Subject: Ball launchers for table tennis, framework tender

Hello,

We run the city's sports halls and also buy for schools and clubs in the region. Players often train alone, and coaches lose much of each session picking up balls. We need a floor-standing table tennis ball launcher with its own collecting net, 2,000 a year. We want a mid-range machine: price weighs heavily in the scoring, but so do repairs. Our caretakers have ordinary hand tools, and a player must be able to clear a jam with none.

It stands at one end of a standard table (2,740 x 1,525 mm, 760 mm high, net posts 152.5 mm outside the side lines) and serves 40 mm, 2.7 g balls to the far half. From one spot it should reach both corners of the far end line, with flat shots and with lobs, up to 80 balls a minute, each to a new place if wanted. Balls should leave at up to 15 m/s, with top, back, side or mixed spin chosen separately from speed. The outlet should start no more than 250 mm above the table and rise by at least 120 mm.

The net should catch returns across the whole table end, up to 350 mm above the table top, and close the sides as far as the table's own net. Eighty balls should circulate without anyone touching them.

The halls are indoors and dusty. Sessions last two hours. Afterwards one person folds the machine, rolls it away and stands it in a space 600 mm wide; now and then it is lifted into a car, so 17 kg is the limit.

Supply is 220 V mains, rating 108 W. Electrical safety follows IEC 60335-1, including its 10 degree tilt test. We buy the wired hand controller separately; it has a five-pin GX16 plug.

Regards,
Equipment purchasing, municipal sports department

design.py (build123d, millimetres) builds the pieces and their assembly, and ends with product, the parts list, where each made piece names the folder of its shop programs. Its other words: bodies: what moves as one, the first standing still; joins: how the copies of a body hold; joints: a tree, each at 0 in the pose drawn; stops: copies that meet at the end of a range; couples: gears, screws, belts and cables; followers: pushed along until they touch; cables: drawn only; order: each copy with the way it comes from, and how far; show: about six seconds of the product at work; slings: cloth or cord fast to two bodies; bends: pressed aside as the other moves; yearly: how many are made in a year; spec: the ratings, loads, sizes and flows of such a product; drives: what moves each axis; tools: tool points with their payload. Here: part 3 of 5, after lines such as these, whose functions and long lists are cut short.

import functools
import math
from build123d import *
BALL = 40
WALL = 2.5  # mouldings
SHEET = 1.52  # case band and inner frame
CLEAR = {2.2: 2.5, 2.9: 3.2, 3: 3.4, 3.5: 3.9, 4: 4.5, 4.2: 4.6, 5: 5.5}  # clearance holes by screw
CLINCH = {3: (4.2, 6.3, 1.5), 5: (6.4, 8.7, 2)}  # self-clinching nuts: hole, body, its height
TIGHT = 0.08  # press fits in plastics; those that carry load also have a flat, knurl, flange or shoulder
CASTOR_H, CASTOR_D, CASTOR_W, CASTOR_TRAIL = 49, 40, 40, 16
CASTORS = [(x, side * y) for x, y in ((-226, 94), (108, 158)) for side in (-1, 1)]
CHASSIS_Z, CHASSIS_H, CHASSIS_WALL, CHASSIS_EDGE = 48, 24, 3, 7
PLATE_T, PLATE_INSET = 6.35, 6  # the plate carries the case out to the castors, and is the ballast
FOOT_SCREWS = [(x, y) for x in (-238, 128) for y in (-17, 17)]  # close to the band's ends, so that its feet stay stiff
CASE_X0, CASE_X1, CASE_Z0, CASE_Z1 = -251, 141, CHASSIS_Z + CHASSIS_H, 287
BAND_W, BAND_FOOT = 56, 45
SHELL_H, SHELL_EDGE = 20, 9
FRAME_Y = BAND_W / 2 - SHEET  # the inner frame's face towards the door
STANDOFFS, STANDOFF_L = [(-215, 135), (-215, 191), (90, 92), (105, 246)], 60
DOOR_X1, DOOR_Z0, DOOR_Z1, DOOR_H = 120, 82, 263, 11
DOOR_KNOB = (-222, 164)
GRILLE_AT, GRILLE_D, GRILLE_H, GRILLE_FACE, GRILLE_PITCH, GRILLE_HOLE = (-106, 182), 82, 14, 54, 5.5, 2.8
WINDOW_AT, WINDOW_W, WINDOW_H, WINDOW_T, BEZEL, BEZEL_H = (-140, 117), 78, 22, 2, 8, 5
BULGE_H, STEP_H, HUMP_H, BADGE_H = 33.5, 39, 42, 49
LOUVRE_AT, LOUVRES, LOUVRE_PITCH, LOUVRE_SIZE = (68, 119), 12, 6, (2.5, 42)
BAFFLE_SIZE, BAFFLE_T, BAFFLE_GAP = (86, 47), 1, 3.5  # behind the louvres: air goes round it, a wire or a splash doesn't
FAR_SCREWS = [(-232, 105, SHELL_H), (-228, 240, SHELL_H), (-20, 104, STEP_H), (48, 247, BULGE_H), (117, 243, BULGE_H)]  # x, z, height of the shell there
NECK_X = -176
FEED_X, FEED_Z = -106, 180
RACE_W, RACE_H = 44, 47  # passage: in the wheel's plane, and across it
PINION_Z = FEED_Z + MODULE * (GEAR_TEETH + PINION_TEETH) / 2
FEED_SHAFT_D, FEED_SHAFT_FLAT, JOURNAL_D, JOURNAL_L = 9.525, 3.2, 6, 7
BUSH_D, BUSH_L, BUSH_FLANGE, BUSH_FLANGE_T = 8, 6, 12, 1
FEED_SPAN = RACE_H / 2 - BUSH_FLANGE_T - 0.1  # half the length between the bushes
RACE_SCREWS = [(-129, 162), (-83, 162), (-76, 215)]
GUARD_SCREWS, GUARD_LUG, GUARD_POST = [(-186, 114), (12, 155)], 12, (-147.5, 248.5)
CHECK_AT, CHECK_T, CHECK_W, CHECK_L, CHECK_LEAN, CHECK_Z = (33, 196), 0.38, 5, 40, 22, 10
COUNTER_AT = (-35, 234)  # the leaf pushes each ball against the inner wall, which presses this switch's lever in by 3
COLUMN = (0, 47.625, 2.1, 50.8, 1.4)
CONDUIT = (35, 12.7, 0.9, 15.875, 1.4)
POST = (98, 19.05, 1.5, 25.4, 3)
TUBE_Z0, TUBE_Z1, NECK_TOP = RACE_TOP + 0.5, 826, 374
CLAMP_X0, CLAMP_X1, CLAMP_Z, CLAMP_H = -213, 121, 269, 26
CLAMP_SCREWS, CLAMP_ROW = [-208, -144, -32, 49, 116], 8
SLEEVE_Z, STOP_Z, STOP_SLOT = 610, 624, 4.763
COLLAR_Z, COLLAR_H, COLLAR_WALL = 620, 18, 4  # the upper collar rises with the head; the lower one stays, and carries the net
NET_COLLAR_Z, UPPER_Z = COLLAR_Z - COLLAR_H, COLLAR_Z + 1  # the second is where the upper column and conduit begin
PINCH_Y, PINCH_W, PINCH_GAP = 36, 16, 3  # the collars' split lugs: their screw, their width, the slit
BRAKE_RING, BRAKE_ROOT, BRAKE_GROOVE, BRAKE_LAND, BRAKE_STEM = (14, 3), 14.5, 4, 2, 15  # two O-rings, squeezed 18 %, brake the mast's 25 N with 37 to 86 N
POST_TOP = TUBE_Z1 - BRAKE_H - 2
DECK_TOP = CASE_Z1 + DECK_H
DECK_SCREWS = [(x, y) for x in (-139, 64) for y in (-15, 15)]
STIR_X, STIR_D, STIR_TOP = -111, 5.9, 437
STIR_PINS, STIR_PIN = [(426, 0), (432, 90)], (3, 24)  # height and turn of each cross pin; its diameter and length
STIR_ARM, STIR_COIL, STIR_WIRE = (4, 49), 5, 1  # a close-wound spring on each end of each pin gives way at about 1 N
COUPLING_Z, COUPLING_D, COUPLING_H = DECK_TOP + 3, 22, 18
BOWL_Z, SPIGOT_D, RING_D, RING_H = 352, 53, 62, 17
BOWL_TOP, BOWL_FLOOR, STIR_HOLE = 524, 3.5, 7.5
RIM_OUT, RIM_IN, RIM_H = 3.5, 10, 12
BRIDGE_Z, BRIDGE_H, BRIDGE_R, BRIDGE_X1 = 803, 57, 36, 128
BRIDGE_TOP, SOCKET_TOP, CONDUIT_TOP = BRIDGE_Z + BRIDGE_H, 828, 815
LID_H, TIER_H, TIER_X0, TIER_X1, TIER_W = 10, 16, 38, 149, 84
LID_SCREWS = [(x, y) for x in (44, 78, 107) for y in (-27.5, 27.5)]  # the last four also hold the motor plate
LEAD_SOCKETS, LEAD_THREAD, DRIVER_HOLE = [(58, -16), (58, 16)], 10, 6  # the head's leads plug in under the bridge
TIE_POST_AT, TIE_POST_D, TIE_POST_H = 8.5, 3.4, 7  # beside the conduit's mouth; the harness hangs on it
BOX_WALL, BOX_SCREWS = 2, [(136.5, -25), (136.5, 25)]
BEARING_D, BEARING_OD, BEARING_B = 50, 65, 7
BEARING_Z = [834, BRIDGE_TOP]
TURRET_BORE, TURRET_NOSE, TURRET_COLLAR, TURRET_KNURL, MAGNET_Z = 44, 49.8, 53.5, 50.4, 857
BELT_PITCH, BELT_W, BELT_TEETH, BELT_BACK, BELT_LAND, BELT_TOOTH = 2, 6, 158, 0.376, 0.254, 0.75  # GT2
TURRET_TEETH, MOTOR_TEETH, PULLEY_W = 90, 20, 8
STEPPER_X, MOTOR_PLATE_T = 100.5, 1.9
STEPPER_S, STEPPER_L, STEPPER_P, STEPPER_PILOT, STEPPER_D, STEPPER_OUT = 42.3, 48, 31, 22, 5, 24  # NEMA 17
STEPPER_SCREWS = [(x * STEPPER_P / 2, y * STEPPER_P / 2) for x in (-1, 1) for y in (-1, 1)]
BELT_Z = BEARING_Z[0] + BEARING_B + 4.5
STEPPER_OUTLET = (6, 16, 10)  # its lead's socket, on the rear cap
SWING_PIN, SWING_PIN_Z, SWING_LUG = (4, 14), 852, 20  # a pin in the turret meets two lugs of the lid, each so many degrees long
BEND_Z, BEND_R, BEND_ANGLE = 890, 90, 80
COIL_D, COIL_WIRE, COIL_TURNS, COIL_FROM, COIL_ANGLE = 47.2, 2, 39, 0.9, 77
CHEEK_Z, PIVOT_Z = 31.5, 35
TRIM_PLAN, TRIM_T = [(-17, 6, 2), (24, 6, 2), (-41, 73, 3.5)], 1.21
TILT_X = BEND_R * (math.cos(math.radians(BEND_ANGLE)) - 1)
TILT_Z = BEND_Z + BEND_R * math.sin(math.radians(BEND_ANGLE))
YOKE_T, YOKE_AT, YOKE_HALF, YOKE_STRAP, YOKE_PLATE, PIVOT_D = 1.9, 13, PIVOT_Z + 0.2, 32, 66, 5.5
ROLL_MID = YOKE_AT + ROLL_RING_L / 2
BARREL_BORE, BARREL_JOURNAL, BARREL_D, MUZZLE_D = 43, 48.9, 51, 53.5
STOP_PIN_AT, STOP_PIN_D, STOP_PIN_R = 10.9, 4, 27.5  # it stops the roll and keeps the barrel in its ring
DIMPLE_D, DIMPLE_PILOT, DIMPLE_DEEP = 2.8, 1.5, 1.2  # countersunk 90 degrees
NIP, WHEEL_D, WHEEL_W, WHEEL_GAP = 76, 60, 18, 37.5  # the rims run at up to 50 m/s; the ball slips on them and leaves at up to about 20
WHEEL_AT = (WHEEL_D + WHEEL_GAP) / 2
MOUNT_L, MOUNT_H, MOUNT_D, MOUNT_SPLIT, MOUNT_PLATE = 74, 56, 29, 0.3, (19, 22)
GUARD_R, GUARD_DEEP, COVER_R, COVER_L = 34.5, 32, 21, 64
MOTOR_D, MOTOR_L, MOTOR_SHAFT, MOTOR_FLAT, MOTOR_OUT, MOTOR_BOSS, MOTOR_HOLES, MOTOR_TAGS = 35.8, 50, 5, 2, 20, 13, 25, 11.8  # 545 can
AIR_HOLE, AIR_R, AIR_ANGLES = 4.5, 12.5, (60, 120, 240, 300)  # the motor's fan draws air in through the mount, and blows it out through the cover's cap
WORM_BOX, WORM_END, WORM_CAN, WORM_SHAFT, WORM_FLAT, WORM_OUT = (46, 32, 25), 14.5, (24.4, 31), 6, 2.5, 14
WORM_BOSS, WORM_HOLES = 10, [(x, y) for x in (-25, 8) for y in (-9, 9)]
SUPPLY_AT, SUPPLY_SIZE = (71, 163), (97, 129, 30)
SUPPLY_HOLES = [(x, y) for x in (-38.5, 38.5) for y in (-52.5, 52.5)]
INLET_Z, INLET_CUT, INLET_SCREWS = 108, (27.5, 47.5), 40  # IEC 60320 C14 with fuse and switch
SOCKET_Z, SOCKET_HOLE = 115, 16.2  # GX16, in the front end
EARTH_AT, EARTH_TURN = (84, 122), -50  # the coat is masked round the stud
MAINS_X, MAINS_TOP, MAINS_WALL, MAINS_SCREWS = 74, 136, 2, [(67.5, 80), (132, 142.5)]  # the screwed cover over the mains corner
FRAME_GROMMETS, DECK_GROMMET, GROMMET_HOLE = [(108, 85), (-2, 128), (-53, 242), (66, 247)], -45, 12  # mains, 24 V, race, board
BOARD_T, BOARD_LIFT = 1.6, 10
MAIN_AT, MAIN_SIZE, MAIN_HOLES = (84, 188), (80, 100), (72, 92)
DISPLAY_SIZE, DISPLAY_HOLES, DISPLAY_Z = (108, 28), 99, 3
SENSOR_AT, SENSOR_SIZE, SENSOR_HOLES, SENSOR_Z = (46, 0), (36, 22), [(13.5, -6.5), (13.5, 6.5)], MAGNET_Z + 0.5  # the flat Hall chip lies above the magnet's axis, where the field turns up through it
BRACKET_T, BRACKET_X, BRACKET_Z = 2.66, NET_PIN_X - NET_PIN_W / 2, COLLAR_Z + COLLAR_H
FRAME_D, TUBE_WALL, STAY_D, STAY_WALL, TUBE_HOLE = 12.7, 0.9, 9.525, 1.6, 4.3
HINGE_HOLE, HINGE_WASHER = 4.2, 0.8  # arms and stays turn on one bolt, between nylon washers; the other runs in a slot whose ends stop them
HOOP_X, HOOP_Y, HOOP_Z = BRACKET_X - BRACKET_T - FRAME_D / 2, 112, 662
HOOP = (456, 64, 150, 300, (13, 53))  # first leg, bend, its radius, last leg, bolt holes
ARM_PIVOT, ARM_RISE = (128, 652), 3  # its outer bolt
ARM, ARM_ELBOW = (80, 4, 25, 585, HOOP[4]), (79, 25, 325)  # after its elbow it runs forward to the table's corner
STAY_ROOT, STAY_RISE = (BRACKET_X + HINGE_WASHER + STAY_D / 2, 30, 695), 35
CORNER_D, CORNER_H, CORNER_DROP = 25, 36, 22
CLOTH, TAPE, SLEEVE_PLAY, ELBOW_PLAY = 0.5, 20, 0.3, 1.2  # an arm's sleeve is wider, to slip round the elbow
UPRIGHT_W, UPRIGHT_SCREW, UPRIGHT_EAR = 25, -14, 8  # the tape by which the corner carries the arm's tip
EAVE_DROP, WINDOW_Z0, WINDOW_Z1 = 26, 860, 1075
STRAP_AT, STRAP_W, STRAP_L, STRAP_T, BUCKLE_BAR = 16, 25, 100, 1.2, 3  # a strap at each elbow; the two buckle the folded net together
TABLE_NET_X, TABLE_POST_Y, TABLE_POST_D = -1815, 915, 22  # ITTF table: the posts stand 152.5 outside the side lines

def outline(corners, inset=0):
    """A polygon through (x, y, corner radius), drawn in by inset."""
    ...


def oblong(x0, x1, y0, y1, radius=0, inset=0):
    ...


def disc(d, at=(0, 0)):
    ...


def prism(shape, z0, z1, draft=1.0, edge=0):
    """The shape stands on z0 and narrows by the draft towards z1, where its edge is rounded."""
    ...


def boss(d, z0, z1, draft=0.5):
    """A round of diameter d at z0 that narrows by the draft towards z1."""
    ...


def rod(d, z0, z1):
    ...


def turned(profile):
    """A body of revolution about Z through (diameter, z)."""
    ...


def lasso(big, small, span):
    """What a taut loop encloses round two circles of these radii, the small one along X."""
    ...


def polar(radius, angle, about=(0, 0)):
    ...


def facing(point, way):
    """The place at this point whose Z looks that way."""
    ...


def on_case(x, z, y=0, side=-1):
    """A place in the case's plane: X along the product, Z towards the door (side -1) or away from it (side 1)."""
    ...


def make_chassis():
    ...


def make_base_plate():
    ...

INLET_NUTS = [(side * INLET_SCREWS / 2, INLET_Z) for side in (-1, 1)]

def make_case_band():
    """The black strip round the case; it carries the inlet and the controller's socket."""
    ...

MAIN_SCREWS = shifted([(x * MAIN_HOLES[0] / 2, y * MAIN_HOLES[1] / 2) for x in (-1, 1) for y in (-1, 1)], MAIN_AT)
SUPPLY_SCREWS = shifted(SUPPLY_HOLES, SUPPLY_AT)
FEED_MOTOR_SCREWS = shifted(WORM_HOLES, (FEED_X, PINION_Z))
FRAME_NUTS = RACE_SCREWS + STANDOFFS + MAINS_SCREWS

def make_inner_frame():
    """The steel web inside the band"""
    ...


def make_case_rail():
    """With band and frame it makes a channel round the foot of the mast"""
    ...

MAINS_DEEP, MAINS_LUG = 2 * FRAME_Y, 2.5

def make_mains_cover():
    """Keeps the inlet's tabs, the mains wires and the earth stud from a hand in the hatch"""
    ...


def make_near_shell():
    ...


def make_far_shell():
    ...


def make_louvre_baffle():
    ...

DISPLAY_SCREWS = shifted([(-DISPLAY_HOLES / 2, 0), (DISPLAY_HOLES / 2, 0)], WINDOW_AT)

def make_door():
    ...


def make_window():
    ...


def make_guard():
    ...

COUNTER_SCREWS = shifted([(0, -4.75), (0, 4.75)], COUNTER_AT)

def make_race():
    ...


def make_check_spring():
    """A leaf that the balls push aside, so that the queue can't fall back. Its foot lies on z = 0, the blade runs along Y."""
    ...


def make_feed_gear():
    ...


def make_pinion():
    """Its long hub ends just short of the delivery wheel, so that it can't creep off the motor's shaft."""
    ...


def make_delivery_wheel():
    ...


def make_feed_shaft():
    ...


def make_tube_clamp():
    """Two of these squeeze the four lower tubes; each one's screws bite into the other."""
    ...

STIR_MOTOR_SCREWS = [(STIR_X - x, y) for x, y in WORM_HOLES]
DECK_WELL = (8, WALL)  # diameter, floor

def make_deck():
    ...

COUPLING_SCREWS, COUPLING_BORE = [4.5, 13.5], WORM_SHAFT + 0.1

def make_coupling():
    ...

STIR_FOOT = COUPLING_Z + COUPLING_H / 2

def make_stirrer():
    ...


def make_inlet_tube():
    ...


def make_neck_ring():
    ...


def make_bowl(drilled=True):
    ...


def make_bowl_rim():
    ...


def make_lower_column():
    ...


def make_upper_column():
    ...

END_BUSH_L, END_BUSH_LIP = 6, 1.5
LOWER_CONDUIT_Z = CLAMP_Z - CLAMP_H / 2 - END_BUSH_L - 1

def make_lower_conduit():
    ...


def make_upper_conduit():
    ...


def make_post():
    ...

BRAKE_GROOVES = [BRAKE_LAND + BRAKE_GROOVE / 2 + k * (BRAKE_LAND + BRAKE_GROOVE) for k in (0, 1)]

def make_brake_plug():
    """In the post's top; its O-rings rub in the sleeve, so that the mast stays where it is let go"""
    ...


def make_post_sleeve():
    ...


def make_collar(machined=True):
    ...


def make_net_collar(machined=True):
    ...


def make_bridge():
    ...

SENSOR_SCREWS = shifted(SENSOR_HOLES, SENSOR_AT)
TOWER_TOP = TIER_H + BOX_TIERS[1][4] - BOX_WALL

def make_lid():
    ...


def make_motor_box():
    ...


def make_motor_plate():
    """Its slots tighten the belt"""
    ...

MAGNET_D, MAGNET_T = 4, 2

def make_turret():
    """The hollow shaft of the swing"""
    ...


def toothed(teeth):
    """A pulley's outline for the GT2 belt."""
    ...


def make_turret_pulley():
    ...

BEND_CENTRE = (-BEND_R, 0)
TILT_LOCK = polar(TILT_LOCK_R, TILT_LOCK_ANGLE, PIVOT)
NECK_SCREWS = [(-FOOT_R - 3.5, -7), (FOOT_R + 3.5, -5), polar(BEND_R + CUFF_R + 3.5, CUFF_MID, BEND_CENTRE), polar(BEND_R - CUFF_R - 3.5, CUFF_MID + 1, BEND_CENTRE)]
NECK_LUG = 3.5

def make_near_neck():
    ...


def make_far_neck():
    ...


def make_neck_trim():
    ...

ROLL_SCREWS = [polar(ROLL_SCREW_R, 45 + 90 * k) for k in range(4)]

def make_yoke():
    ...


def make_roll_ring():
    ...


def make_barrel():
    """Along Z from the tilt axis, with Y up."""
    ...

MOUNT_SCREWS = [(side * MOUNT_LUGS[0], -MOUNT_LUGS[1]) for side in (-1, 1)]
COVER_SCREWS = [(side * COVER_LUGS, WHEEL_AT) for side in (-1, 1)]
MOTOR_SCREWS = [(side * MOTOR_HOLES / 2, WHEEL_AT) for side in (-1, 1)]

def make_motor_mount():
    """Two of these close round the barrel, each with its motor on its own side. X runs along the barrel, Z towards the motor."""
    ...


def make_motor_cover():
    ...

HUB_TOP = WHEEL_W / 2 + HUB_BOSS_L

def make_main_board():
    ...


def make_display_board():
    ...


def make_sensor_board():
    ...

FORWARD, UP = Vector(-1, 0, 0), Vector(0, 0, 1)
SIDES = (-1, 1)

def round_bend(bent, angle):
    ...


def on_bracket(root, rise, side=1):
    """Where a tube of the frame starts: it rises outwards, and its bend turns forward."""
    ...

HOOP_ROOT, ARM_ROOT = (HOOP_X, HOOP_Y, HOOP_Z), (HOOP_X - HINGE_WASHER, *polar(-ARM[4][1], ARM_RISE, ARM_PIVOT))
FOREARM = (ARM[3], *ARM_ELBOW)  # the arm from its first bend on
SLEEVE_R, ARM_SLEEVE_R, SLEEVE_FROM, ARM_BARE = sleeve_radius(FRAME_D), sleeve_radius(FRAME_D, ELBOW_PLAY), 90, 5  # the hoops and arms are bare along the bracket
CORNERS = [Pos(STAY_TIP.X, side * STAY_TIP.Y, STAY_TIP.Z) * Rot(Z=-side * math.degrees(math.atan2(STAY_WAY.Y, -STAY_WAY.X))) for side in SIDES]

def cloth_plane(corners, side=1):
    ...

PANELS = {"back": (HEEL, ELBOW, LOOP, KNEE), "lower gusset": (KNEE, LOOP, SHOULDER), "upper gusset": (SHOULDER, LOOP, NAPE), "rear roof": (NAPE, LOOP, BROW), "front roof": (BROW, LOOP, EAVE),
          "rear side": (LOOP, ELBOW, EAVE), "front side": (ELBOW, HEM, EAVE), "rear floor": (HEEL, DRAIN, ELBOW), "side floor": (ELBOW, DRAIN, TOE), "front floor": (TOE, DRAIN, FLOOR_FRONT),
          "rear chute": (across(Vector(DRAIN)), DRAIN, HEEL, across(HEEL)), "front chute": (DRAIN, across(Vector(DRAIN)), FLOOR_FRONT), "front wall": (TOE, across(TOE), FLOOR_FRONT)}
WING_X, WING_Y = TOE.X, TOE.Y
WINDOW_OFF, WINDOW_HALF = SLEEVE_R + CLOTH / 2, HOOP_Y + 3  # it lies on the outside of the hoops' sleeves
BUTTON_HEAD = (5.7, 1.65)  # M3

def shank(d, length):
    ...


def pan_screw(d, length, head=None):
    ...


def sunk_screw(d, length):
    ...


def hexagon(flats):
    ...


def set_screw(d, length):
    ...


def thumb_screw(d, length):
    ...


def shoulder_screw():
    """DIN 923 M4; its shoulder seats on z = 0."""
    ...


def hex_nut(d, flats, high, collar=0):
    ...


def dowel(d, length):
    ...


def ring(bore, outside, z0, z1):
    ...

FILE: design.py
def clinch_nut(d):
    hole, body, high = CLINCH[d]
    return turned([(d, -0.9), (hole, -0.9), (hole, 0), (body, 0), (body, high), (d, high)])


def standoff():
    with BuildPart() as pillar:
        add(prism(hexagon(5.5), 0, STANDOFF_L, 0))
        add(turned([(0, 0), *shank(3, 6)]))
        add(rod(3, STANDOFF_L - 6, STANDOFF_L), mode=Mode.SUBTRACT)
    return pillar.part


def grommet():
    return turned([(8, 2), (15, 2), (16, 1.5), (16, 0), (GROMMET_HOLE, 0), (GROMMET_HOLE, -SHEET), (GROMMET_HOLE + 1.4, -SHEET), (GROMMET_HOLE - 0.5, -SHEET - 2), (8, -SHEET - 2)])


def end_bush():
    """Pushed on the conduit's end, which lies on z = 0."""
    grip, bore = CONDUIT[1] - TIGHT, CONDUIT[1] - 2 * CONDUIT[2] - 0.4
    return turned([(bore, 0), (grip, 0), (grip, END_BUSH_L), (grip + 2.6, END_BUSH_L), (grip + 2.6, -END_BUSH_LIP), (bore + 2, -END_BUSH_LIP), (bore, -0.5)])


TIE_W, TIE_T, TIE_HEAD = 2.5, 1, (3.6, 5, 4.7)


def cable_tie(bundle, post=False):
    """Closed round a bundle along Z, or round this and the bridge's post; the side of its head lies on z = 0."""
    middle = TIE_HEAD[2] / 2
    loop = lambda off: lasso(bundle / 2 + off, TIE_POST_D / 2 + off, TIE_POST_AT) if post else disc(bundle + 2 * off)
    with BuildPart() as tie:
        add(prism(loop(TIE_T), middle - TIE_W / 2, middle + TIE_W / 2, 0))
        with Locations((-(bundle + TIE_HEAD[0]) / 2, 0, middle)):
            Box(*TIE_HEAD)
        with Locations((-bundle / 2 - TIE_T, 0, middle)):
            Box(TIE_HEAD[0], 3 * TIE_T, TIE_W + 0.6, align=(Align.MAX, Align.CENTER, Align.CENTER), mode=Mode.SUBTRACT)
        add(prism(loop(0), 0, TIE_HEAD[2], 0), mode=Mode.SUBTRACT)
    return tie.part


def wing_strap():
    """Closed round the table's post, which stands on the origin; its middle is sewn flat on the wing's binding."""
    reach = TABLE_POST_Y - WING_Y - 1.5 * CLOTH
    loop = lambda off: lasso(TABLE_POST_D / 2 + off, CLOTH + off, reach - CLOTH - 1.5 * STRAP_T)
    with BuildPart() as strap:
        extrude(loop(STRAP_T) - loop(0) + oblong(reach - STRAP_T, reach, -TAPE / 2, TAPE / 2), amount=TAPE)
    return strap.part


STRIP_W, STRIP_Z0, STRIP_Z1 = 60, 761, 780  # its lower edge lies on the table's top, its upper one is sewn to the wing
STRIP_Y = WING_Y - CLOTH / 2 - 0.15
WING_STRIP = [(WING_X - 10, STRIP_Y, STRIP_Z1), (TABLE_NET_X, STRIP_Y, STRIP_Z1), (TABLE_NET_X, STRIP_Y - math.sqrt(STRIP_W ** 2 - (STRIP_Z1 - STRIP_Z0) ** 2), STRIP_Z0)]


def wing_strip():
    """Stiff webbing that bridges the gap between a wing and the table's side"""
    with BuildPart() as strip:
        extrude(oblong(0, WING_X - 10 - TABLE_NET_X, 0, STRIP_W), amount=STRAP_T / 2, both=True)
    return strip.part


def net_strap():
    """Sewn double, round the bar of its buckle, which lies along Z. Its two ends part and are sewn to the arm's sleeve."""
    arm = (STRAP_L + ARM_SLEEVE_R, 0)
    with BuildPart() as strap:
        with BuildSketch():
            add(disc(2 * (ARM_SLEEVE_R + STRAP_T), arm) & oblong(0, arm[0] - ARM_SLEEVE_R / 2, -STRAP_W, STRAP_W))
            add(lasso(BUCKLE_BAR / 2 + STRAP_T, STRAP_T, STRAP_L))
            add(disc(2 * ARM_SLEEVE_R, arm), mode=Mode.SUBTRACT)
            add(lasso(BUCKLE_BAR / 2, 0.2, 12), mode=Mode.SUBTRACT)
        extrude(amount=STRAP_W / 2, both=True)
    return strap.part


def buckle(socket):
    """A half of the side-release buckle. Its bar lies along Z, and its mouth looks towards -X."""
    inner, outer, long = STRAP_W / 2 + 0.5, STRAP_W / 2 + 3, 32
    with BuildPart() as half:
        extrude(oblong(-long if socket else -10, 3, -4, 4, 2), amount=outer, both=True)
        extrude(oblong(-5, 3, -4, 4), amount=inner, both=True, mode=Mode.SUBTRACT)
        Cylinder(BUCKLE_BAR / 2, 2 * inner)
        if socket:
            extrude(oblong(-long, -8, -2.6, 2.6), amount=inner + 1, both=True, mode=Mode.SUBTRACT)
            with Locations(*[facing((-17, 0, side * (outer + 2)), (0, 1, 0)) for side in SIDES]):
                Cylinder(7, 8, mode=Mode.SUBTRACT)
        else:
            with Locations(*[(0, 0, k * (inner - 1) - 1.5) for k in (-1, 0, 1)]):
                add(prism(oblong(-long, -9, -2.4, 2.4, 1), 0, 3, 0))
    return half.part


def tube_plug():
    stem = FRAME_D - 2 * TUBE_WALL + TIGHT
    return turned([(0, 2), (FRAME_D - 2, 2), (FRAME_D, 1), (FRAME_D, 0), (stem, 0), (stem, -8), (stem - 1.5, -9), (stem - 3, -9), (stem - 3, 0), (0, 0)])


SPEAKER_D, SPEAKER_H = 57, 13


def speaker():
    """Its rim lies on z = 0."""
    return turned([(SPEAKER_D, 0), (SPEAKER_D, -3), (30, -8), (24, -8), (24, -SPEAKER_H), (0, -SPEAKER_H), (0, -5), (16, -6.5), (SPEAKER_D - 4, -1.5), (SPEAKER_D - 4, 0)])


def ring_terminal():
    with BuildPart() as tag:
        add(ring(4.3, 8, 0, 0.75))
        add(prism(oblong(3, 9, -1.4, 1.4), 0, 0.75, 0))
        with Locations(facing((7, 0, 2.2), (1, 0, 0))):
            add(ring(2, 4.3, 0, 10))
    return tag.part


def bush():
    return turned([(JOURNAL_D, BUSH_FLANGE_T), (BUSH_FLANGE, BUSH_FLANGE_T), (BUSH_FLANGE, 0), (BUSH_D, 0), (BUSH_D, BUSH_FLANGE_T - BUSH_L + 0.5), (BUSH_D - 0.6, BUSH_FLANGE_T - BUSH_L), (JOURNAL_D, BUSH_FLANGE_T - BUSH_L)])


def outer_ring():
    return turned([(BEARING_OD - 5.2, 0), (BEARING_OD - 0.6, 0), (BEARING_OD, 0.3), (BEARING_OD, BEARING_B - 0.3), (BEARING_OD - 0.6, BEARING_B), (BEARING_OD - 5.2, BEARING_B),
                   (BEARING_OD - 5.2, BEARING_B - 1), (BEARING_D + 5.3, BEARING_B - 1), (BEARING_D + 5.3, 1), (BEARING_OD - 5.2, 1)])


def inner_ring():
    return turned([(BEARING_D + 0.6, 0), (BEARING_D + 5.2, 0), (BEARING_D + 5.2, BEARING_B), (BEARING_D + 0.6, BEARING_B), (BEARING_D, BEARING_B - 0.3), (BEARING_D, 0.3)])

CASTOR_AXLE = (CASTOR_TRAIL, 0, CASTOR_D / 2 - CASTOR_H)
CASTOR_GAP, CASTOR_STEM = 14, 20


def castor_stem():
    with BuildPart() as stem:
        add(turned([(0, CASTOR_STEM), (6, CASTOR_STEM), (8, CASTOR_STEM - 1), (8, 0), (7, 0), (7, -21), (0, -21)]))
        add(prism(hexagon(12.8), 0, -3, 0))
    return stem.part


def castor_hood():
    with BuildPart() as hood:
        with BuildSketch(Plane.XZ):
            with Locations(CASTOR_AXLE[::2]):
                Circle(CASTOR_D / 2 + 3)
                Rectangle(3 * CASTOR_D, 3 * CASTOR_D, rotation=35, align=(Align.CENTER, Align.MAX), mode=Mode.SUBTRACT)
        extrude(amount=CASTOR_W / 2 - 0.5, both=True)
        add(rod(CASTOR_GAP + 3, -3.2, -23.2))
        with Locations(facing(CASTOR_AXLE, (0, 1, 0))):
            Cylinder(CASTOR_D * 0.3, CASTOR_GAP)
            add([rod(CASTOR_D + 2, side * CASTOR_GAP / 2, side * CASTOR_W) for side in SIDES], mode=Mode.SUBTRACT)
            Cylinder(3.1, CASTOR_W, mode=Mode.SUBTRACT)
        add(rod(7.2, 0, -21.2), mode=Mode.SUBTRACT)
    return hood.part


def castor_wheels():
    inner, outer = CASTOR_GAP / 2 + 0.2, CASTOR_W / 2
    half = [(6, inner), (CASTOR_D - 3, inner), (CASTOR_D, inner + 1.5), (CASTOR_D, outer - 1.5), (CASTOR_D - 3, outer), (29, outer), (29, outer - 1.5), (10, outer - 1.5), (10, outer), (0, outer)]
    return turned(half + [(d, -z) for d, z in half[::-1]])


WORM_BACK = WORM_END - WORM_BOX[0] - WORM_CAN[1]  # where the motor's tags begin


def worm_motor():
    with BuildPart() as motor:
        add(prism(oblong(WORM_END - WORM_BOX[0], WORM_END, -WORM_BOX[1] / 2, WORM_BOX[1] / 2, 3), 0, -WORM_BOX[2], 0))
        add(rod(WORM_BOSS, 0, 0.8))
        with Locations(facing((WORM_BACK, 0, -WORM_BOX[2] / 2), (1, 0, 0))):
            add([prism(disc(WORM_CAN[0]), WORM_CAN[1], 0, 0, 1.5), rod(9.8, 0, -2.4)])
        with Locations(*[(WORM_BACK - 4, side * 8, -WORM_BOX[2] / 2) for side in SIDES]):
            Box(8, 0.5, 2.8)
        add(rod(WORM_SHAFT + 0.1, 1, -WORM_BOX[2]), mode=Mode.SUBTRACT)
        with Locations(*WORM_HOLES):
            add(rod(3, 0, -5), mode=Mode.SUBTRACT)
    return motor.part


def motor_shaft(d, flat, z0, z1, flat_length):
    with BuildPart() as shaft:
        add(turned([(0, z0), (d, z0), (d, z1 - 0.3), (d - 0.6, z1), (0, z1)]))
        if flat_length:
            add(prism(oblong(flat, d, -d, d), z1 - flat_length, z1, 0), mode=Mode.SUBTRACT)
    return shaft.part


def stepper():
    with BuildPart() as motor:
        with BuildSketch():
            Rectangle(STEPPER_S, STEPPER_S)
            chamfer(vertices(), 4.5)
        extrude(amount=-STEPPER_L)
        add(rod(STEPPER_PILOT, 0, 2))
        add(prism(oblong(-STEPPER_S / 2 - STEPPER_OUTLET[0], 0, -STEPPER_OUTLET[1] / 2, STEPPER_OUTLET[1] / 2), -STEPPER_L, STEPPER_OUTLET[2] - STEPPER_L, 0))
        add(rod(STEPPER_D + 0.2, 2, -7), mode=Mode.SUBTRACT)
        with Locations(*STEPPER_SCREWS):
            add(rod(3, 0, -4.5), mode=Mode.SUBTRACT)
    return motor.part


PULLEY_HUB, PULLEY_FACE, PULLEY_FLANGE = 8, 7, 16  # hub with its flange, width between the flanges, their diameter


def motor_pulley():
    with BuildPart() as pulley:
        add([rod(PULLEY_FLANGE, 0, PULLEY_HUB), rod(PULLEY_FLANGE, PULLEY_HUB + PULLEY_FACE, PULLEY_HUB + PULLEY_FACE + 1)])
        extrude(Plane.XY.offset(PULLEY_HUB) * toothed(MOTOR_TEETH), amount=PULLEY_FACE)
        add(rod(STEPPER_D, 0, 2 * PULLEY_FLANGE), mode=Mode.SUBTRACT)
        with Locations(facing((0, 0, 3.5), (1, 0, 0))):
            add(rod(3, 0, PULLEY_FLANGE), mode=Mode.SUBTRACT)
    return pulley.part


def belt_loop(off):
    """The belt's line so far outside its pitch line."""
    return lasso(*[teeth * BELT_PITCH / math.tau + off for teeth in (TURRET_TEETH, MOTOR_TEETH)], STEPPER_X)


def belt():
    """Its back, without the teeth"""
    with BuildPart() as band:
        extrude(belt_loop(BELT_BACK), amount=BELT_W / 2, both=True)
        extrude(belt_loop(-BELT_LAND), amount=BELT_W / 2, both=True, mode=Mode.SUBTRACT)
    return band.part


def wheel_motor():
    with BuildPart() as motor:
        add([prism(disc(MOTOR_D), -MOTOR_L, 0, 0, 0.9), rod(MOTOR_BOSS, 0, 4.5), rod(MOTOR_BOSS, -MOTOR_L, -MOTOR_L - 3)])
        with Locations(*[(side * MOTOR_TAGS, 0, -MOTOR_L - 3) for side in SIDES]):
            Box(0.4, 3.6, 6)
        with Locations(*[polar(AIR_R, angle) for angle in AIR_ANGLES]):
            add([rod(AIR_HOLE, 0, -3), rod(AIR_HOLE, -MOTOR_L, 3 - MOTOR_L)], mode=Mode.SUBTRACT)
        add(rod(MOTOR_SHAFT + 0.05, 4.5, -5.5), mode=Mode.SUBTRACT)
        with Locations(*[(side * MOTOR_HOLES / 2, 0) for side in SIDES]):
            add(rod(3, 0, -4), mode=Mode.SUBTRACT)
    return motor.part


def wheel_motor_shaft():
    seat = MOUNT_PLATE[1] - HUB_TOP  # the face of its stop ring
    with BuildPart() as shaft:
        add([motor_shaft(MOTOR_SHAFT, MOTOR_FLAT, -5.4, MOTOR_OUT, MOTOR_OUT - seat - 1), rod(MOTOR_SHAFT + 3, seat - 1, seat)])
    return shaft.part


M8_FLANGE, M8_TAIL, M8_NOSE, M8_PLUG = (13, 3), 12, 6, (9.5, 30)  # IEC 61076-2-104, coding A


def lead_socket():
    """Its flange bears on z = 0 from below."""
    (flange, thick), mouth = M8_FLANGE, M8_NOSE + 1 - M8_FLANGE[1]
    return turned([(0, M8_TAIL), (7, M8_TAIL), (7, 8), (LEAD_THREAD, 8), (LEAD_THREAD, 0), (flange, 0), (flange, -thick), (8, -thick), (8, mouth), (0, mouth)])


def lead_plug():
    d, long = M8_PLUG
    return turned([(0, M8_NOSE), (7, M8_NOSE), (8, M8_NOSE - 0.5), (8, 0), (d, 0), (d, 10 - long), (LEAD_D + 2, -long), (0, -long)])


SUPPLY_STEP, SUPPLY_TERMINALS = 17, [(3 - SUPPLY_SIZE[0] / 2 + 9.5 * (k + 0.5), SUPPLY_SIZE[1] / 2 - 8.5) for k in range(7)]  # L, N, earth, -, -, +, +


def supply():
    wide, long, high = SUPPLY_SIZE
    with BuildPart() as unit:
        add(prism(oblong(-wide / 2, wide / 2, -long / 2, long / 2 - SUPPLY_STEP), 0, high, 0))
        add(prism(oblong(-wide / 2, wide / 2, -long / 2, long / 2), 0, 3.5, 0))
        add(prism(oblong(SUPPLY_TERMINALS[0][0] - 5.5, SUPPLY_TERMINALS[-1][0] + 5.5, 0, long / 2 - 2), 0, high - 5, 0))
        with Locations(*SUPPLY_TERMINALS):
            add(prism(oblong(-4, 4, -7, 7), high - 13, high - 5, 0), mode=Mode.SUBTRACT)
            add(rod(6.6, high - 13, high - 10.5))
        with Locations((0, -SUPPLY_STEP / 2, high)), GridLocations(8, 8, 10, 1):
            Box(3, long - 2 * SUPPLY_STEP, 2, mode=Mode.SUBTRACT)
        with Locations(*SUPPLY_HOLES):
            add(rod(3, 0, 3), mode=Mode.SUBTRACT)
    return unit.part


def terminal_cover():
    """Clips over the supply's screw terminals; the wires pass under its lip."""
    (wide, long, high), thick = SUPPLY_SIZE, 1.2
    with BuildPart() as cover:
        add(prism(oblong(-wide / 2, wide / 2, long / 2 - SUPPLY_STEP, long / 2), high - 0.5, high - 0.5 - thick, 0))
        add(prism(oblong(-wide / 2, wide / 2, long / 2 - thick, long / 2), high - 0.5, high - 7.5, 0))
    return cover.part


INLET_FLANGE, INLET_DEEP, INLET_MOUTH, ROCKER_AT = 3, 24, -13.5, 14
C14_PINS, C14_DEEP, MAINS_PLUG_L = [(-7, -2), (7, -2), (0, 2)], 13.5, 26  # IEC 60320
INLET_WIRES = [(-4, ROCKER_AT), (4, ROCKER_AT), (0, INLET_MOUTH + C14_PINS[2][1])]  # live, neutral, earth
C14_MOUTH = [(-12.3, -8.3, 0), (12.3, -8.3, 0), (12.3, 3.3, 0), (7.3, 8.3, 0), (-7.3, 8.3, 0), (-12.3, 3.3, 0)]


def inlet_body(inset=0):
    return oblong(-13.5, 13.5, -23.5, 23.5, 2.3, inset)


def inlet():
    with BuildPart() as unit:
        with BuildSketch():
            RectangleRounded(31, 51.5, 2)
            add(outline([(-25, -4, 3), (-15, -24, 0), (15, -24, 0), (25, -4, 3), (25, 4, 3), (15, 24, 0), (-15, 24, 0), (-25, 4, 3)]))
        extrude(amount=INLET_FLANGE)
        add(prism(inlet_body(), 0, -INLET_DEEP, 0))
        with Locations((0, INLET_MOUTH)):
            add(prism(outline(C14_MOUTH), INLET_FLANGE, -C14_DEEP, 0), mode=Mode.SUBTRACT)
        add(prism(oblong(-9.6, 9.6, ROCKER_AT - 6.5, ROCKER_AT + 6.5), INLET_FLANGE, -2, 0), mode=Mode.SUBTRACT)
        add(prism(oblong(-12, 12, -3.7, 4.3), INLET_FLANGE, INLET_FLANGE + 0.8, 0))  # fuse drawer
        with Locations((0, INLET_MOUTH)), Locations(*C14_PINS):
            add([prism(oblong(-1, 1, -2, 2), -C14_DEEP, 1.5, 0), prism(oblong(-0.4, 0.4, -2.4, 2.4), -INLET_DEEP, -INLET_DEEP - 8, 0)])
        with Locations(*INLET_WIRES[:2]):
            add(prism(oblong(-0.4, 0.4, -2.4, 2.4), -INLET_DEEP, -INLET_DEEP - 8, 0))
        with Locations(*[(side * INLET_SCREWS / 2, 0, INLET_FLANGE) for side in SIDES]):
            CounterSinkHole(CLEAR[3] / 2, 6.72 / 2, INLET_FLANGE, 90)
    return unit.part


def rocker():
    with BuildPart() as key:
        with BuildSketch(Plane.XZ):
            Polygon((-9.3, -2), (9.3, -2), (9.3, 6.5), (0, 4), (-9.3, 3.6), align=None)
        extrude(amount=6.3, both=True)
    return key.part


def mains_plug():
    """An angled C13 connector; its cord leaves downwards."""
    with BuildPart() as plug:
        add([prism(outline(C14_MOUTH), -C14_DEEP, INLET_FLANGE + 1, 0), prism(oblong(-13, 13, -14, 8.5, 4), INLET_FLANGE + 1, MAINS_PLUG_L, 3, 3)])
        with Locations(*C14_PINS):
            add(prism(oblong(-0.98, 0.98, -2, 2), -C14_DEEP, 2, 0), mode=Mode.SUBTRACT)
    return plug.part


PLUG_ELBOW, PLUG_TAIL = 22, 22


def controller_plug():
    """An angled plug; its lead leaves along X."""
    with BuildPart() as plug:
        add(turned([(16, 4.5), (19, 4.5), (19, 14), (17, 14), (17, PLUG_ELBOW + 5), (12, PLUG_ELBOW + 8), (0, PLUG_ELBOW + 8), (0, 11.5), (16, 11.5)]))
        with Locations(facing((0, 0, PLUG_ELBOW), (1, 0, 0))):
            add(boss(12, 0, PLUG_TAIL, 3))
    return plug.part


def socket():
    with BuildPart() as shell:
        add(turned([(0, -7.5), (16, -7.5), (16, -2.5), (19, -2.5), (19, 0), (16, 0), (16, 11.1), (15.2, 11.5), (13.2, 11.5), (13.2, 1), (0, 1)]))
        with PolarLocations(3.8, 5):
            add(rod(1.5, -12, 9.5))
    return shell.part


SWITCH_T = 6.4


def microswitch():
    """Its holes lie along X, its lever at +Y."""
    with BuildPart() as case:
        add(prism(oblong(-9.9, 9.9, -2.9, 7.3, 0.4), -SWITCH_T / 2, SWITCH_T / 2, 0))
        with Locations((-8, -6), (0.8, -6), (8, -6)):
            Box(0.5, 6.6, 3.2)
        with Locations((-4.75, 0), (4.75, 0)):
            Cylinder(2.35 / 2, SWITCH_T, mode=Mode.SUBTRACT)
    return case.part


def switch_lever():
    with BuildPart() as lever:
        add(prism(outline([(-9, 7.3, 0), (-8.2, 7.3, 0), (7, 10.9, 0), (7, 11.2, 0), (-9, 7.7, 0)]), -1.8, 1.8, 0))
        with Locations((7, 13.2)):
            Cylinder(2.4, 3.2)
    return lever.part


PLUNGER_L, PLUNGER_BALL, PLUNGER_STROKE = 12, 3, 0.9


def plunger():
    with BuildPart() as body:
        add(turned([(0, -7), (PLUNGER_BALL + 0.1, -7), (PLUNGER_BALL + 0.1, 0), (4.2, 0), (5, -0.4), (5, -PLUNGER_L), (0, -PLUNGER_L)]))
        with Locations((0, 0, -PLUNGER_L)):
            Box(6, 0.8, 1.8, mode=Mode.SUBTRACT)
    return body.part


def ribbed_bend():
    """A coil that is wound open, so that its turns close on the inside of the bend without touching."""
    def on_wire(turns):
        out, aside = polar((COIL_D - COIL_WIRE) / 2, 360 * turns)
        return *polar(BEND_R + out, COIL_FROM + COIL_ANGLE * turns / COIL_TURNS, BEND_CENTRE), aside

    with BuildPart() as coil:
        with BuildLine() as wire:
            Spline(*[on_wire(k / 16) for k in range(16 * COIL_TURNS + 1)])
        with BuildSketch(Plane(wire.line @ 0, z_dir=wire.line % 0)):
            Circle(COIL_WIRE / 2)
        sweep(path=wire.line, is_frenet=True)
    return coil.part


# ---------------------------------------------------------------- places

DOOR_Y = -BAND_W / 2 - SHELL_H
DOOR = on_case(0, 0, DOOR_Y)
FEED = on_case(FEED_X, FEED_Z)
FEED_MOTOR = on_case(FEED_X, PINION_Z, BAND_W / 2)
CHECK = on_case(*CHECK_AT, CHECK_Z) * Rot(Z=CHECK_LEAN)
COUNTER = on_case(*COUNTER_AT, side=1) * Rot(Z=-90)
SUPPLY = on_case(*SUPPLY_AT, BAND_W / 2, 1)
EARTH = on_case(*EARTH_AT, FRAME_Y) * Rot(Z=EARTH_TURN)
INLET = Plane((CASE_X1, 0, INLET_Z), x_dir=(0, 1, 0), z_dir=(1, 0, 0)).location
SOCKET = Plane((CASE_X0 + SHEET, 0, SOCKET_Z), x_dir=-UP, z_dir=FORWARD).location
STIR_MOTOR = Location((STIR_X, 0, DECK_TOP - WALL), (0, 0, 180))
BOWL = Pos(NECK_X, 0, BOWL_Z)
STEPPER = Location((STEPPER_X, 0, BRIDGE_TOP + MOTOR_PLATE_T), (180, 0, 0))
MOTOR_PULLEY = Location((STEPPER_X, 0, BELT_Z + PULLEY_HUB + PULLEY_FACE / 2), (180, 0, 0))
NECK = on_case(0, BEND_Z)
TILT_AT = (TILT_X, 0, TILT_Z)
LOCK_X, LOCK_Z = TILT_LOCK[0], BEND_Z + TILT_LOCK[1]
HEAD = Plane(TILT_AT, x_dir=(0, -1, 0), z_dir=FORWARD).location
DETENT_R = (BARREL_JOURNAL - DIMPLE_D + PLUNGER_BALL * math.sqrt(2)) / 2  # the ball's centre, in its dimple
MOUNTS = [on_case(TILT_X - NIP, TILT_Z, side=side) for side in SIDES]  # upper, lower
WHEELS = [mount * Pos(0, WHEEL_AT) for mount in MOUNTS]
BALL_AT = (TILT_X - NIP + math.sqrt(((WHEEL_D + BALL) / 2) ** 2 - WHEEL_AT ** 2), 0, TILT_Z)  # the next one, as the wheels take it
FLIP = Rot(Y=180)
CASTOR_PLACES = [Pos(x, y, CASTOR_H) * Rot(Z=turn) for (x, y), turn in zip(CASTORS, (90, 180, 135, 0))]
HOOPS, ARMS, STAYS = [[on_bracket(root, rise, side).location for side in SIDES] for root, rise in ((HOOP_ROOT, 90), (ARM_ROOT, ARM_RISE), (STAY_ROOT, STAY_RISE))]
FOREARMS = [arm * round_bend(ARM, ARM[1]) for arm in ARMS]
UPRIGHTS = [corner * Plane((0, side * (CORNER_D + CLOTH) / 2, UPRIGHT_SCREW), x_dir=-UP, z_dir=(0, side, 0)).location for corner, side in zip(CORNERS, SIDES)]
STRAP_TOPS = [(arm * round_bend(FOREARM, ARM_ELBOW[0]) * Pos(STRAP_AT, 0)) for arm in FOREARMS]
BUCKLES = [Plane(top.position, x_dir=top.x_axis.direction.cross(UP).cross(top.x_axis.direction), z_dir=top.x_axis.direction).location * Pos(-ARM_SLEEVE_R - STRAP_L, 0) for top in STRAP_TOPS]
WINDOW_START = on_bracket((HOOP_X + WINDOW_OFF, 0, WINDOW_Z1), 90).location
CROWN_START = Pos(0, -HOOP_Y) * HOOPS[1] * round_bend(HOOP, HOOP[1]) * Rot(X=90)  # Z looks out of the net
STIR_ARMS = [facing((STIR_X, 0, z), (*polar(1, turn), 0)) for z, turn in STIR_PINS]
LEAD_D, HARNESS_D = 3.6, 9.6  # three leads lie round the home sensor's
LEAD_LOOP_Z = {-1: 706, 1: 672}  # the head's leads are of one length, for either motor can roll to the top; so the far loop hangs lower
NET_MIDDLE = Vector(-300, 0, 900)


def panels(name, lift=0):
    """Both copies of a panel, or of what lies on its outside."""
    planes = [cloth_plane(PANELS[name], side) for side in SIDES]
    return [plane.offset(math.copysign(lift, plane.z_dir.dot(plane.origin - NET_MIDDLE))).location for plane in planes]


TUBE_ENDS = [start * round_bend(bent, bent[1]) * facing((bent[3], 0, 0), (1, 0, 0)) for starts, bent in ((HOOPS, HOOP), (FOREARMS, FOREARM)) for start in starts]


def along_y(x, y, z):
    """A screw that goes in from this side."""
    return facing((x, y, z), (0, y, 0))


def on_face(points, front, off=0):
    """On the bracket's front or rear face, or so far off it."""
    x = BRACKET_X - BRACKET_T - off if front else BRACKET_X + off
    return [facing((x, p.Y, p.Z), FORWARD if front else -FORWARD) for p in points]


def copies(piece, places):
    return [place * piece for place in places]


if __name__ == "__main__":
    m3x6, tapping_9, m4_nut, m4_washer = pan_screw(3, 6), pan_screw(2.9, 9.5), hex_nut(4, 7, 3.2, 1.8), ring(4.3, 9, 0, HINGE_WASHER)
    worm_shaft = motor_shaft(WORM_SHAFT, WORM_FLAT, -WORM_BOX[2], WORM_OUT, 11)
    chassis, base_plate, case_band, inner_frame = make_chassis(), make_base_plate(), make_case_band(), make_inner_frame()
    assembly = Compound(children=[
        Pos(0, 0, CHASSIS_Z) * chassis,  # Chassis-1
        Pos(0, 0, CASTOR_H) * base_plate,  # Base plate-1
        *copies(castor_stem(), CASTOR_PLACES),  # Castor stem
        *copies(castor_hood(), CASTOR_PLACES),  # Castor hood
        *copies(castor_wheels(), [place * facing(CASTOR_AXLE, (0, 1, 0)) for place in CASTOR_PLACES]),  # Castor wheels
        *copies(hex_nut(8, 13, 6.8, 2.4), [Pos(x, y, CASTOR_H + PLATE_T) for x, y in CASTORS]),  # Castor nut
        *copies(pan_screw(5, 30), [Pos(x, y, CASTOR_H) * FLIP for x, y in FOOT_SCREWS]),  # Foot screw
        *copies(clinch_nut(5), [Pos(x, y, CASE_Z0 + SHEET) for x, y in FOOT_SCREWS]),  # Foot nut
        *copies(clinch_nut(3), [Pos(x, y, CASE_Z1 - SHEET) * FLIP for x, y in DECK_SCREWS]),  # Deck nut
        *copies(clinch_nut(3), [facing((CASE_X1 - SHEET, y, z), FORWARD) for y, z in INLET_NUTS]),  # Inlet nut
        *copies(clinch_nut(3), [on_case(x, z, BAND_W / 2, 1) for x, z in FRAME_NUTS]),  # Web nut
        on_case(0, 0) * case_band,  # Case band-1
        on_case(0, 0, BAND_W / 2) * inner_frame,  # Inner frame-1
        on_case(0, 0, -FRAME_Y) * make_case_rail(),  # Case rail-1
        on_case(0, 0, BAND_W / 2) * make_far_shell(),  # Far shell-1
        on_case(*LOUVRE_AT, BAND_W / 2 + STEP_H - WALL - BAFFLE_GAP) * make_louvre_baffle(),  # Louvre baffle-1
        *copies(pan_screw(4.2, 13), [on_case(x, z, FRAME_Y) for x, z, _ in FAR_SCREWS]),  # Far shell screw
        *copies(standoff(), [on_case(x, z, FRAME_Y) for x, z in STANDOFFS]),  # Shell standoff
        on_case(0, 0, -BAND_W / 2) * make_near_shell(),  # Near shell-1
        *copies(pan_screw(3, 8), [on_case(x, z, FRAME_Y - STANDOFF_L - WALL) for x, z in STANDOFFS]),  # Near shell screw
        on_case(*DOOR_KNOB, DOOR_Y) * ring(4, 5, -6, 0),  # Door insert-1
        DOOR * make_door(),  # Door-1
        DOOR * Pos(*DOOR_KNOB, DOOR_H) * thumb_screw(4, 16),  # Door knob-1
        DOOR * Pos(*WINDOW_AT, DOOR_H + BEZEL_H - WALL - WINDOW_T) * make_window(),  # Window-1
        DOOR * Pos(*GRILLE_AT, DOOR_H + GRILLE_H - WALL) * speaker(),  # Speaker-1
        DOOR * Pos(*WINDOW_AT, DISPLAY_Z - BOARD_T) * make_display_board(),  # Display board-1
        *copies(pan_screw(2.2, 6.5), [DOOR * Pos(x, z, DISPLAY_Z - BOARD_T) * FLIP for x, z in DISPLAY_SCREWS]),  # Display screw
        # feeder
        on_case(0, 0) * make_race(),  # Race-1
        *copies(pan_screw(3, 6, BUTTON_HEAD), [on_case(x, z, RACE_H / 2) for x, z in RACE_SCREWS]),  # Race screw
        *copies(ring(4, 5, -6, 0), [on_case(x, z) for x, z in (*GUARD_SCREWS, GUARD_POST)]),  # Race insert
        on_case(0, 0) * make_guard(),  # Guard-1
        *copies(thumb_screw(4, 10), [on_case(x, z, -3) for x, z in GUARD_SCREWS]),  # Guard knob
        on_case(*GUARD_POST, -FRAME_Y) * thumb_screw(4, 35),  # Long guard knob-1
        *copies(bush(), [on_case(FEED_X, FEED_Z, -side * RACE_H / 2, side) for side in SIDES]),  # Feed bush
        FEED * make_feed_shaft(),  # Feed shaft-1
        FEED * make_delivery_wheel(),  # Delivery wheel-1
        on_case(FEED_X, FEED_Z, FEED_SPAN) * make_feed_gear(),  # Feed gear-1
        on_case(FEED_X, PINION_Z, FEED_SPAN) * make_pinion(),  # Pinion-1
        FEED_MOTOR * worm_motor(),  # Worm motor-1
        FEED_MOTOR * worm_shaft,  # Worm motor shaft-1
        *copies(m3x6, [on_case(x, z, FRAME_Y) for x, z in FEED_MOTOR_SCREWS]),  # Feed motor screw
        CHECK * make_check_spring(),  # Check spring-1
        CHECK * Pos(0, 0, CHECK_T) * pan_screw(2.9, 6.5),  # Check spring screw-1
        COUNTER * microswitch(),  # Ball counter-1
        COUNTER * switch_lever(),  # Ball counter lever-1
        *copies(pan_screw(2.2, 13), [on_case(x, z, -SWITCH_T / 2) for x, z in COUNTER_SCREWS]),  # Counter screw
        # lower tubes
        *copies(make_tube_clamp(), [on_case(0, CLAMP_Z, -side * FRAME_Y, side) for side in SIDES]),  # Tube clamp
        *copies(pan_screw(4.2, 45), [along_y(x, y, CLAMP_Z + side * CLAMP_ROW) for side, y in zip(SIDES, (-FRAME_Y, BAND_W / 2)) for x in CLAMP_SCREWS]),  # Clamp screw
        *copies(pan_screw(4.2, 9.5), [along_y(x, -BAND_W / 2, CLAMP_Z + CLAMP_ROW) for x in CLAMP_SCREWS]),  # Rail screw
        Pos(NECK_X, 0, TUBE_Z0) * make_inlet_tube(),  # Inlet tube-1
        Pos(0, 0, TUBE_Z0) * make_lower_column(),  # Lower column-1
        Pos(CONDUIT[0], 0, LOWER_CONDUIT_Z) * make_lower_conduit(),  # Lower conduit-1
        Pos(CONDUIT[0], 0, LOWER_CONDUIT_Z) * end_bush(),  # Conduit bush-1
        Pos(POST[0], 0, TUBE_Z0) * make_post(),  # Post-1
        Pos(POST[0], 0, POST_TOP) * make_brake_plug(),  # Brake plug-1
        *copies(Torus((BRAKE_ROOT + BRAKE_RING[1]) / 2, BRAKE_RING[1] / 2), [Pos(POST[0], 0, POST_TOP + z) for z in BRAKE_GROOVES]),  # Brake ring
        Pos(0, 0, NET_COLLAR_Z) * make_net_collar(),  # Net collar-1
        facing((PINCH_W / 2, PINCH_Y, NET_COLLAR_Z + COLLAR_H / 2), (1, 0, 0)) * pan_screw(5, 16),  # Net collar screw-1
        # electrics
        SUPPLY * supply(),  # Supply-1
        SUPPLY * terminal_cover(),  # Terminal cover-1
        *copies(ring(3.2, 7, 0, 0.5), [on_case(x, z, FRAME_Y) for x, z in SUPPLY_SCREWS]),  # Supply washer
        *copies(pan_screw(3, 4), [on_case(x, z, FRAME_Y - 0.5) for x, z in SUPPLY_SCREWS]),  # Supply screw
        *copies(ring(3, CLINCH[3][0], 0, BOARD_LIFT), [on_case(x, z, BAND_W / 2) for x, z in MAIN_SCREWS]),  # Board standoff
        on_case(*MAIN_AT, BAND_W / 2 - BOARD_LIFT) * make_main_board(),  # Main board-1
        *copies(m3x6, [on_case(x, z, BAND_W / 2 - BOARD_LIFT - BOARD_T) for x, z in MAIN_SCREWS]),  # Board screw
        INLET * inlet(),  # Mains inlet-1
        INLET * Pos(0, ROCKER_AT) * rocker(),  # Mains rocker-1
        on_case(0, 0, FRAME_Y) * make_mains_cover(),  # Mains cover-1
        *copies(m3x6, [on_case(x, z, FRAME_Y - MAINS_LUG) for x, z in MAINS_SCREWS]),  # Mains cover screw
        *copies(sunk_screw(3, 8), [INLET * Pos(y, 0, INLET_FLANGE) for y, _ in INLET_NUTS]),  # Inlet screw
        INLET * Pos(0, INLET_MOUTH) * mains_plug(),  # Mains plug-1
        SOCKET * socket(),  # Controller socket-1
        SOCKET * Pos(0, 0, SHEET) * hex_nut(16, 18, 2),  # Socket nut-1
        SOCKET * controller_plug(),  # Controller plug-1
        on_case(*EARTH_AT, BAND_W / 2) * turned([(0, 0), (4, 0), (4, 9.5), (3.1, 10), (0, 10)]),  # Earth stud-1
        EARTH * ring_terminal(),  # Earth terminal-1
        on_case(*EARTH_AT, FRAME_Y - 0.75) * m4_nut,  # Earth nut-1
        *copies(grommet(), [*[on_case(x, z, FRAME_Y) for x, z in FRAME_GROMMETS], Pos(DECK_GROMMET, 0, CASE_Z1)]),  # Grommet
        # deck, stirrer and bowl
        Pos(0, 0, CASE_Z1) * make_deck(),  # Deck-1
        *copies(m3x6, [Pos(x, y, CASE_Z1 + DECK_WELL[1]) for x, y in DECK_SCREWS]),  # Deck screw
        STIR_MOTOR * worm_motor(),  # Stirrer motor-1
        STIR_MOTOR * Rot(Z=90) * worm_shaft,  # Stirrer motor shaft-1
        *copies(m3x6, [Pos(x, y, DECK_TOP) for x, y in STIR_MOTOR_SCREWS]),  # Stirrer motor screw

        Location((STIR_X, 0, COUPLING_Z), (0, 0, 90)) * make_coupling(),  # Coupling-1
        *copies(set_screw(4, 8), [along_y(STIR_X, -seat - 8, COUPLING_Z + z) for seat, z in zip((WORM_FLAT, STIR_D / 2), COUPLING_SCREWS)]),  # Coupling screw
        Pos(STIR_X, 0, STIR_FOOT) * make_stirrer(),  # Stirrer-1
        *copies(dowel(*STIR_PIN), [arm * Pos(0, 0, -STIR_PIN[1] / 2) for arm in STIR_ARMS]),  # Stirrer pin
        *copies(ring(STIR_COIL - 2 * STIR_WIRE - TIGHT, STIR_COIL, *STIR_ARM), [arm * turn for arm in STIR_ARMS for turn in (Pos(), FLIP)]),  # Stirrer spring
        BOWL * make_bowl(),  # Bowl-1
        Pos(NECK_X, 0, BOWL_TOP + WALL - RIM_H) * make_bowl_rim(),  # Bowl rim-1
        BOWL * make_neck_ring(),  # Neck ring-1
        along_y(NECK_X, COLUMN[1] / 2 + 8, BOWL_Z + RING_H / 2) * set_screw(4, 8),  # Neck ring screw-1
        # mast
        Pos(0, 0, COLLAR_Z) * make_collar(),  # Collar-1
        facing((PINCH_W / 2, PINCH_Y, COLLAR_Z + COLLAR_H / 2), (1, 0, 0)) * thumb_screw(5, 16),  # Height knob-1
        Pos(0, 0, UPPER_Z) * make_upper_column(),  # Upper column-1
        Pos(CONDUIT[0], 0, UPPER_Z) * make_upper_conduit(),  # Upper conduit-1
        Pos(POST[0], 0, SLEEVE_Z) * make_post_sleeve(),  # Post sleeve-1
        along_y(POST[0], POST[3] / 2, STOP_Z) * pan_screw(4, 6),  # Stop screw-1
        Pos(0, 0, BRIDGE_Z) * make_bridge(),  # Bridge-1
        Pos(0, 0, BRIDGE_TOP) * make_lid(),  # Lid-1
        *copies(pan_screw(3.5, 13), [Pos(x, y, BRIDGE_TOP - WALL) * FLIP for x, y in LID_SCREWS]),  # Lid screw
        Pos(0, 0, BRIDGE_TOP + TIER_H) * make_motor_box(),  # Motor box-1
        *copies(tapping_9, [Pos(x, y, BRIDGE_TOP + TOWER_TOP + BOX_WALL) for x, y in BOX_SCREWS]),  # Motor box screw
        Pos(STEPPER_X, 0, BRIDGE_TOP) * make_motor_plate(),  # Motor plate-1
        STEPPER * stepper(),  # Stepper-1
        STEPPER * motor_shaft(STEPPER_D, 2, -6.8, STEPPER_OUT, 21),  # Stepper shaft-1
        *copies(m3x6, [STEPPER * Pos(x, y, MOTOR_PLATE_T) for x, y in STEPPER_SCREWS]),  # Stepper screw
        MOTOR_PULLEY * motor_pulley(),  # Motor pulley-1
        MOTOR_PULLEY * facing((7, 0, 3.5), (1, 0, 0)) * set_screw(3, 5),  # Pulley screw-1
        Pos(0, 0, BELT_Z) * belt(),  # Belt-1
        Pos(*SENSOR_AT, SENSOR_Z - BOARD_T) * make_sensor_board(),  # Sensor board-1
        *copies(tapping_9, [Pos(x, y, SENSOR_Z - BOARD_T) * FLIP for x, y in SENSOR_SCREWS]),  # Sensor screw
        *copies(outer_ring(), [Pos(0, 0, z) for z in BEARING_Z]),  # Bearing outer ring
        *copies(inner_ring(), [Pos(0, 0, z) for z in BEARING_Z]),  # Bearing inner ring
        Location((CONDUIT[0], 0, CONDUIT_TOP + WALL), 90) * cable_tie(HARNESS_D, post=True),  # Harness tie-1
        *copies(lead_socket(), [Pos(x, y, BRIDGE_Z) for x, y in LEAD_SOCKETS]),  # Lead socket
        *copies(hex_nut(LEAD_THREAD, 12, 2.5), [Pos(x, y, BRIDGE_Z + WALL) for x, y in LEAD_SOCKETS]),  # Lead socket nut
        *copies(lead_plug(), [Pos(x, y, BRIDGE_Z - M8_FLANGE[1]) for x, y in LEAD_SOCKETS]),  # Lead plug
        *copies(cable_tie(LEAD_D), [wheel * Pos(0, -AIR_R, MOUNT_PLATE[1] + COVER_L - 2) * FLIP for wheel in WHEELS]),  # Lead tie
        # turret and neck
        Pos(0, 0, BEARING_Z[0]) * make_turret(),  # Turret-1
        Pos(0, 0, BEARING_Z[0] + BEARING_B) * make_turret_pulley(),  # Turret pulley-1
        facing((TURRET_COLLAR / 2 - MAGNET_T, 0, MAGNET_Z), (1, 0, 0)) * rod(MAGNET_D, 0, MAGNET_T),  # Magnet-1
        facing((TURRET_BORE / 2 + 0.3, 0, SWING_PIN_Z), (1, 0, 0)) * dowel(*SWING_PIN),  # Swing pin-1
        NECK * make_near_neck(),  # Near neck-1
        NECK * make_far_neck(),  # Far neck-1
        NECK * ribbed_bend(),  # Ribbed bend-1
        *copies(make_neck_trim(), [NECK * Pos(0, 0, CHEEK_Z), NECK * Pos(0, 0, -CHEEK_Z - TRIM_T)]),  # Neck trim
        *copies(tapping_9, [NECK * Pos(x, y, NECK_LUG) for x, y in NECK_SCREWS]),  # Neck screw
        *copies(ring(4, 5, -6, 0), [along_y(TILT_X, side * PIVOT_Z, TILT_Z) for side in SIDES]),  # Pivot insert
        *copies(shoulder_screw(), [along_y(TILT_X, side * PIVOT_Z, TILT_Z) for side in SIDES]),  # Pivot screw
        along_y(LOCK_X, YOKE_HALF, LOCK_Z) * ring(5, 6, -8, 0),  # Tilt insert-1
        along_y(LOCK_X, YOKE_HALF + YOKE_T, LOCK_Z) * ring(5.3, 10, 0, 1),  # Tilt washer-1
        along_y(LOCK_X, YOKE_HALF + YOKE_T + 1, LOCK_Z) * thumb_screw(5, 10),  # Tilt knob-1
        # head
        Pos(TILT_AT) * make_yoke(),  # Yoke-1
        HEAD * Pos(0, 0, YOKE_AT) * make_roll_ring(),  # Roll ring-1
        *copies(tapping_9, [HEAD * Pos(x, y, YOKE_AT - YOKE_T) * FLIP for x, y in ROLL_SCREWS]),  # Roll ring screw
        Pos(TILT_X - ROLL_MID, 0, TILT_Z + BARREL_JOURNAL / 2 + 12) * thumb_screw(5, 12),  # Roll knob-1
        Pos(TILT_X - ROLL_MID, 0, TILT_Z - DETENT_R + PLUNGER_BALL / 2 - PLUNGER_STROKE) * plunger(),  # Detent body-1
        Pos(TILT_X - ROLL_MID, 0, TILT_Z - DETENT_R) * Sphere(PLUNGER_BALL / 2),  # Detent ball-1
        HEAD * make_barrel(),  # Barrel-1
        Pos(TILT_X - STOP_PIN_AT, 0, TILT_Z + STOP_PIN_R - 6) * dowel(STOP_PIN_D, 6),  # Stop pin-1
        *copies(make_motor_mount(), MOUNTS),  # Motor mount
        *copies(pan_screw(2.9, 13), [mount * Pos(x, y, NECK_LUG) for mount in MOUNTS for x, y in MOUNT_SCREWS]),  # Mount screw
        *copies(wheel_motor(), [wheel * Pos(0, 0, MOUNT_PLATE[1]) * FLIP for wheel in WHEELS]),  # Wheel motor
        *copies(wheel_motor_shaft(), [wheel * Pos(0, 0, MOUNT_PLATE[1]) * FLIP for wheel in WHEELS]),  # Wheel motor shaft
        *copies(m3x6, [mount * Pos(x, y, MOUNT_PLATE[0]) * FLIP for mount in MOUNTS for x, y in MOTOR_SCREWS]),  # Wheel motor screw
        *copies(make_motor_cover(), [wheel * Pos(0, 0, MOUNT_PLATE[1]) for wheel in WHEELS]),  # Motor cover
        *copies(tapping_9, [mount * Pos(x, y, MOUNT_PLATE[0]) * FLIP for mount in MOUNTS for x, y in COVER_SCREWS]),  # Cover screw
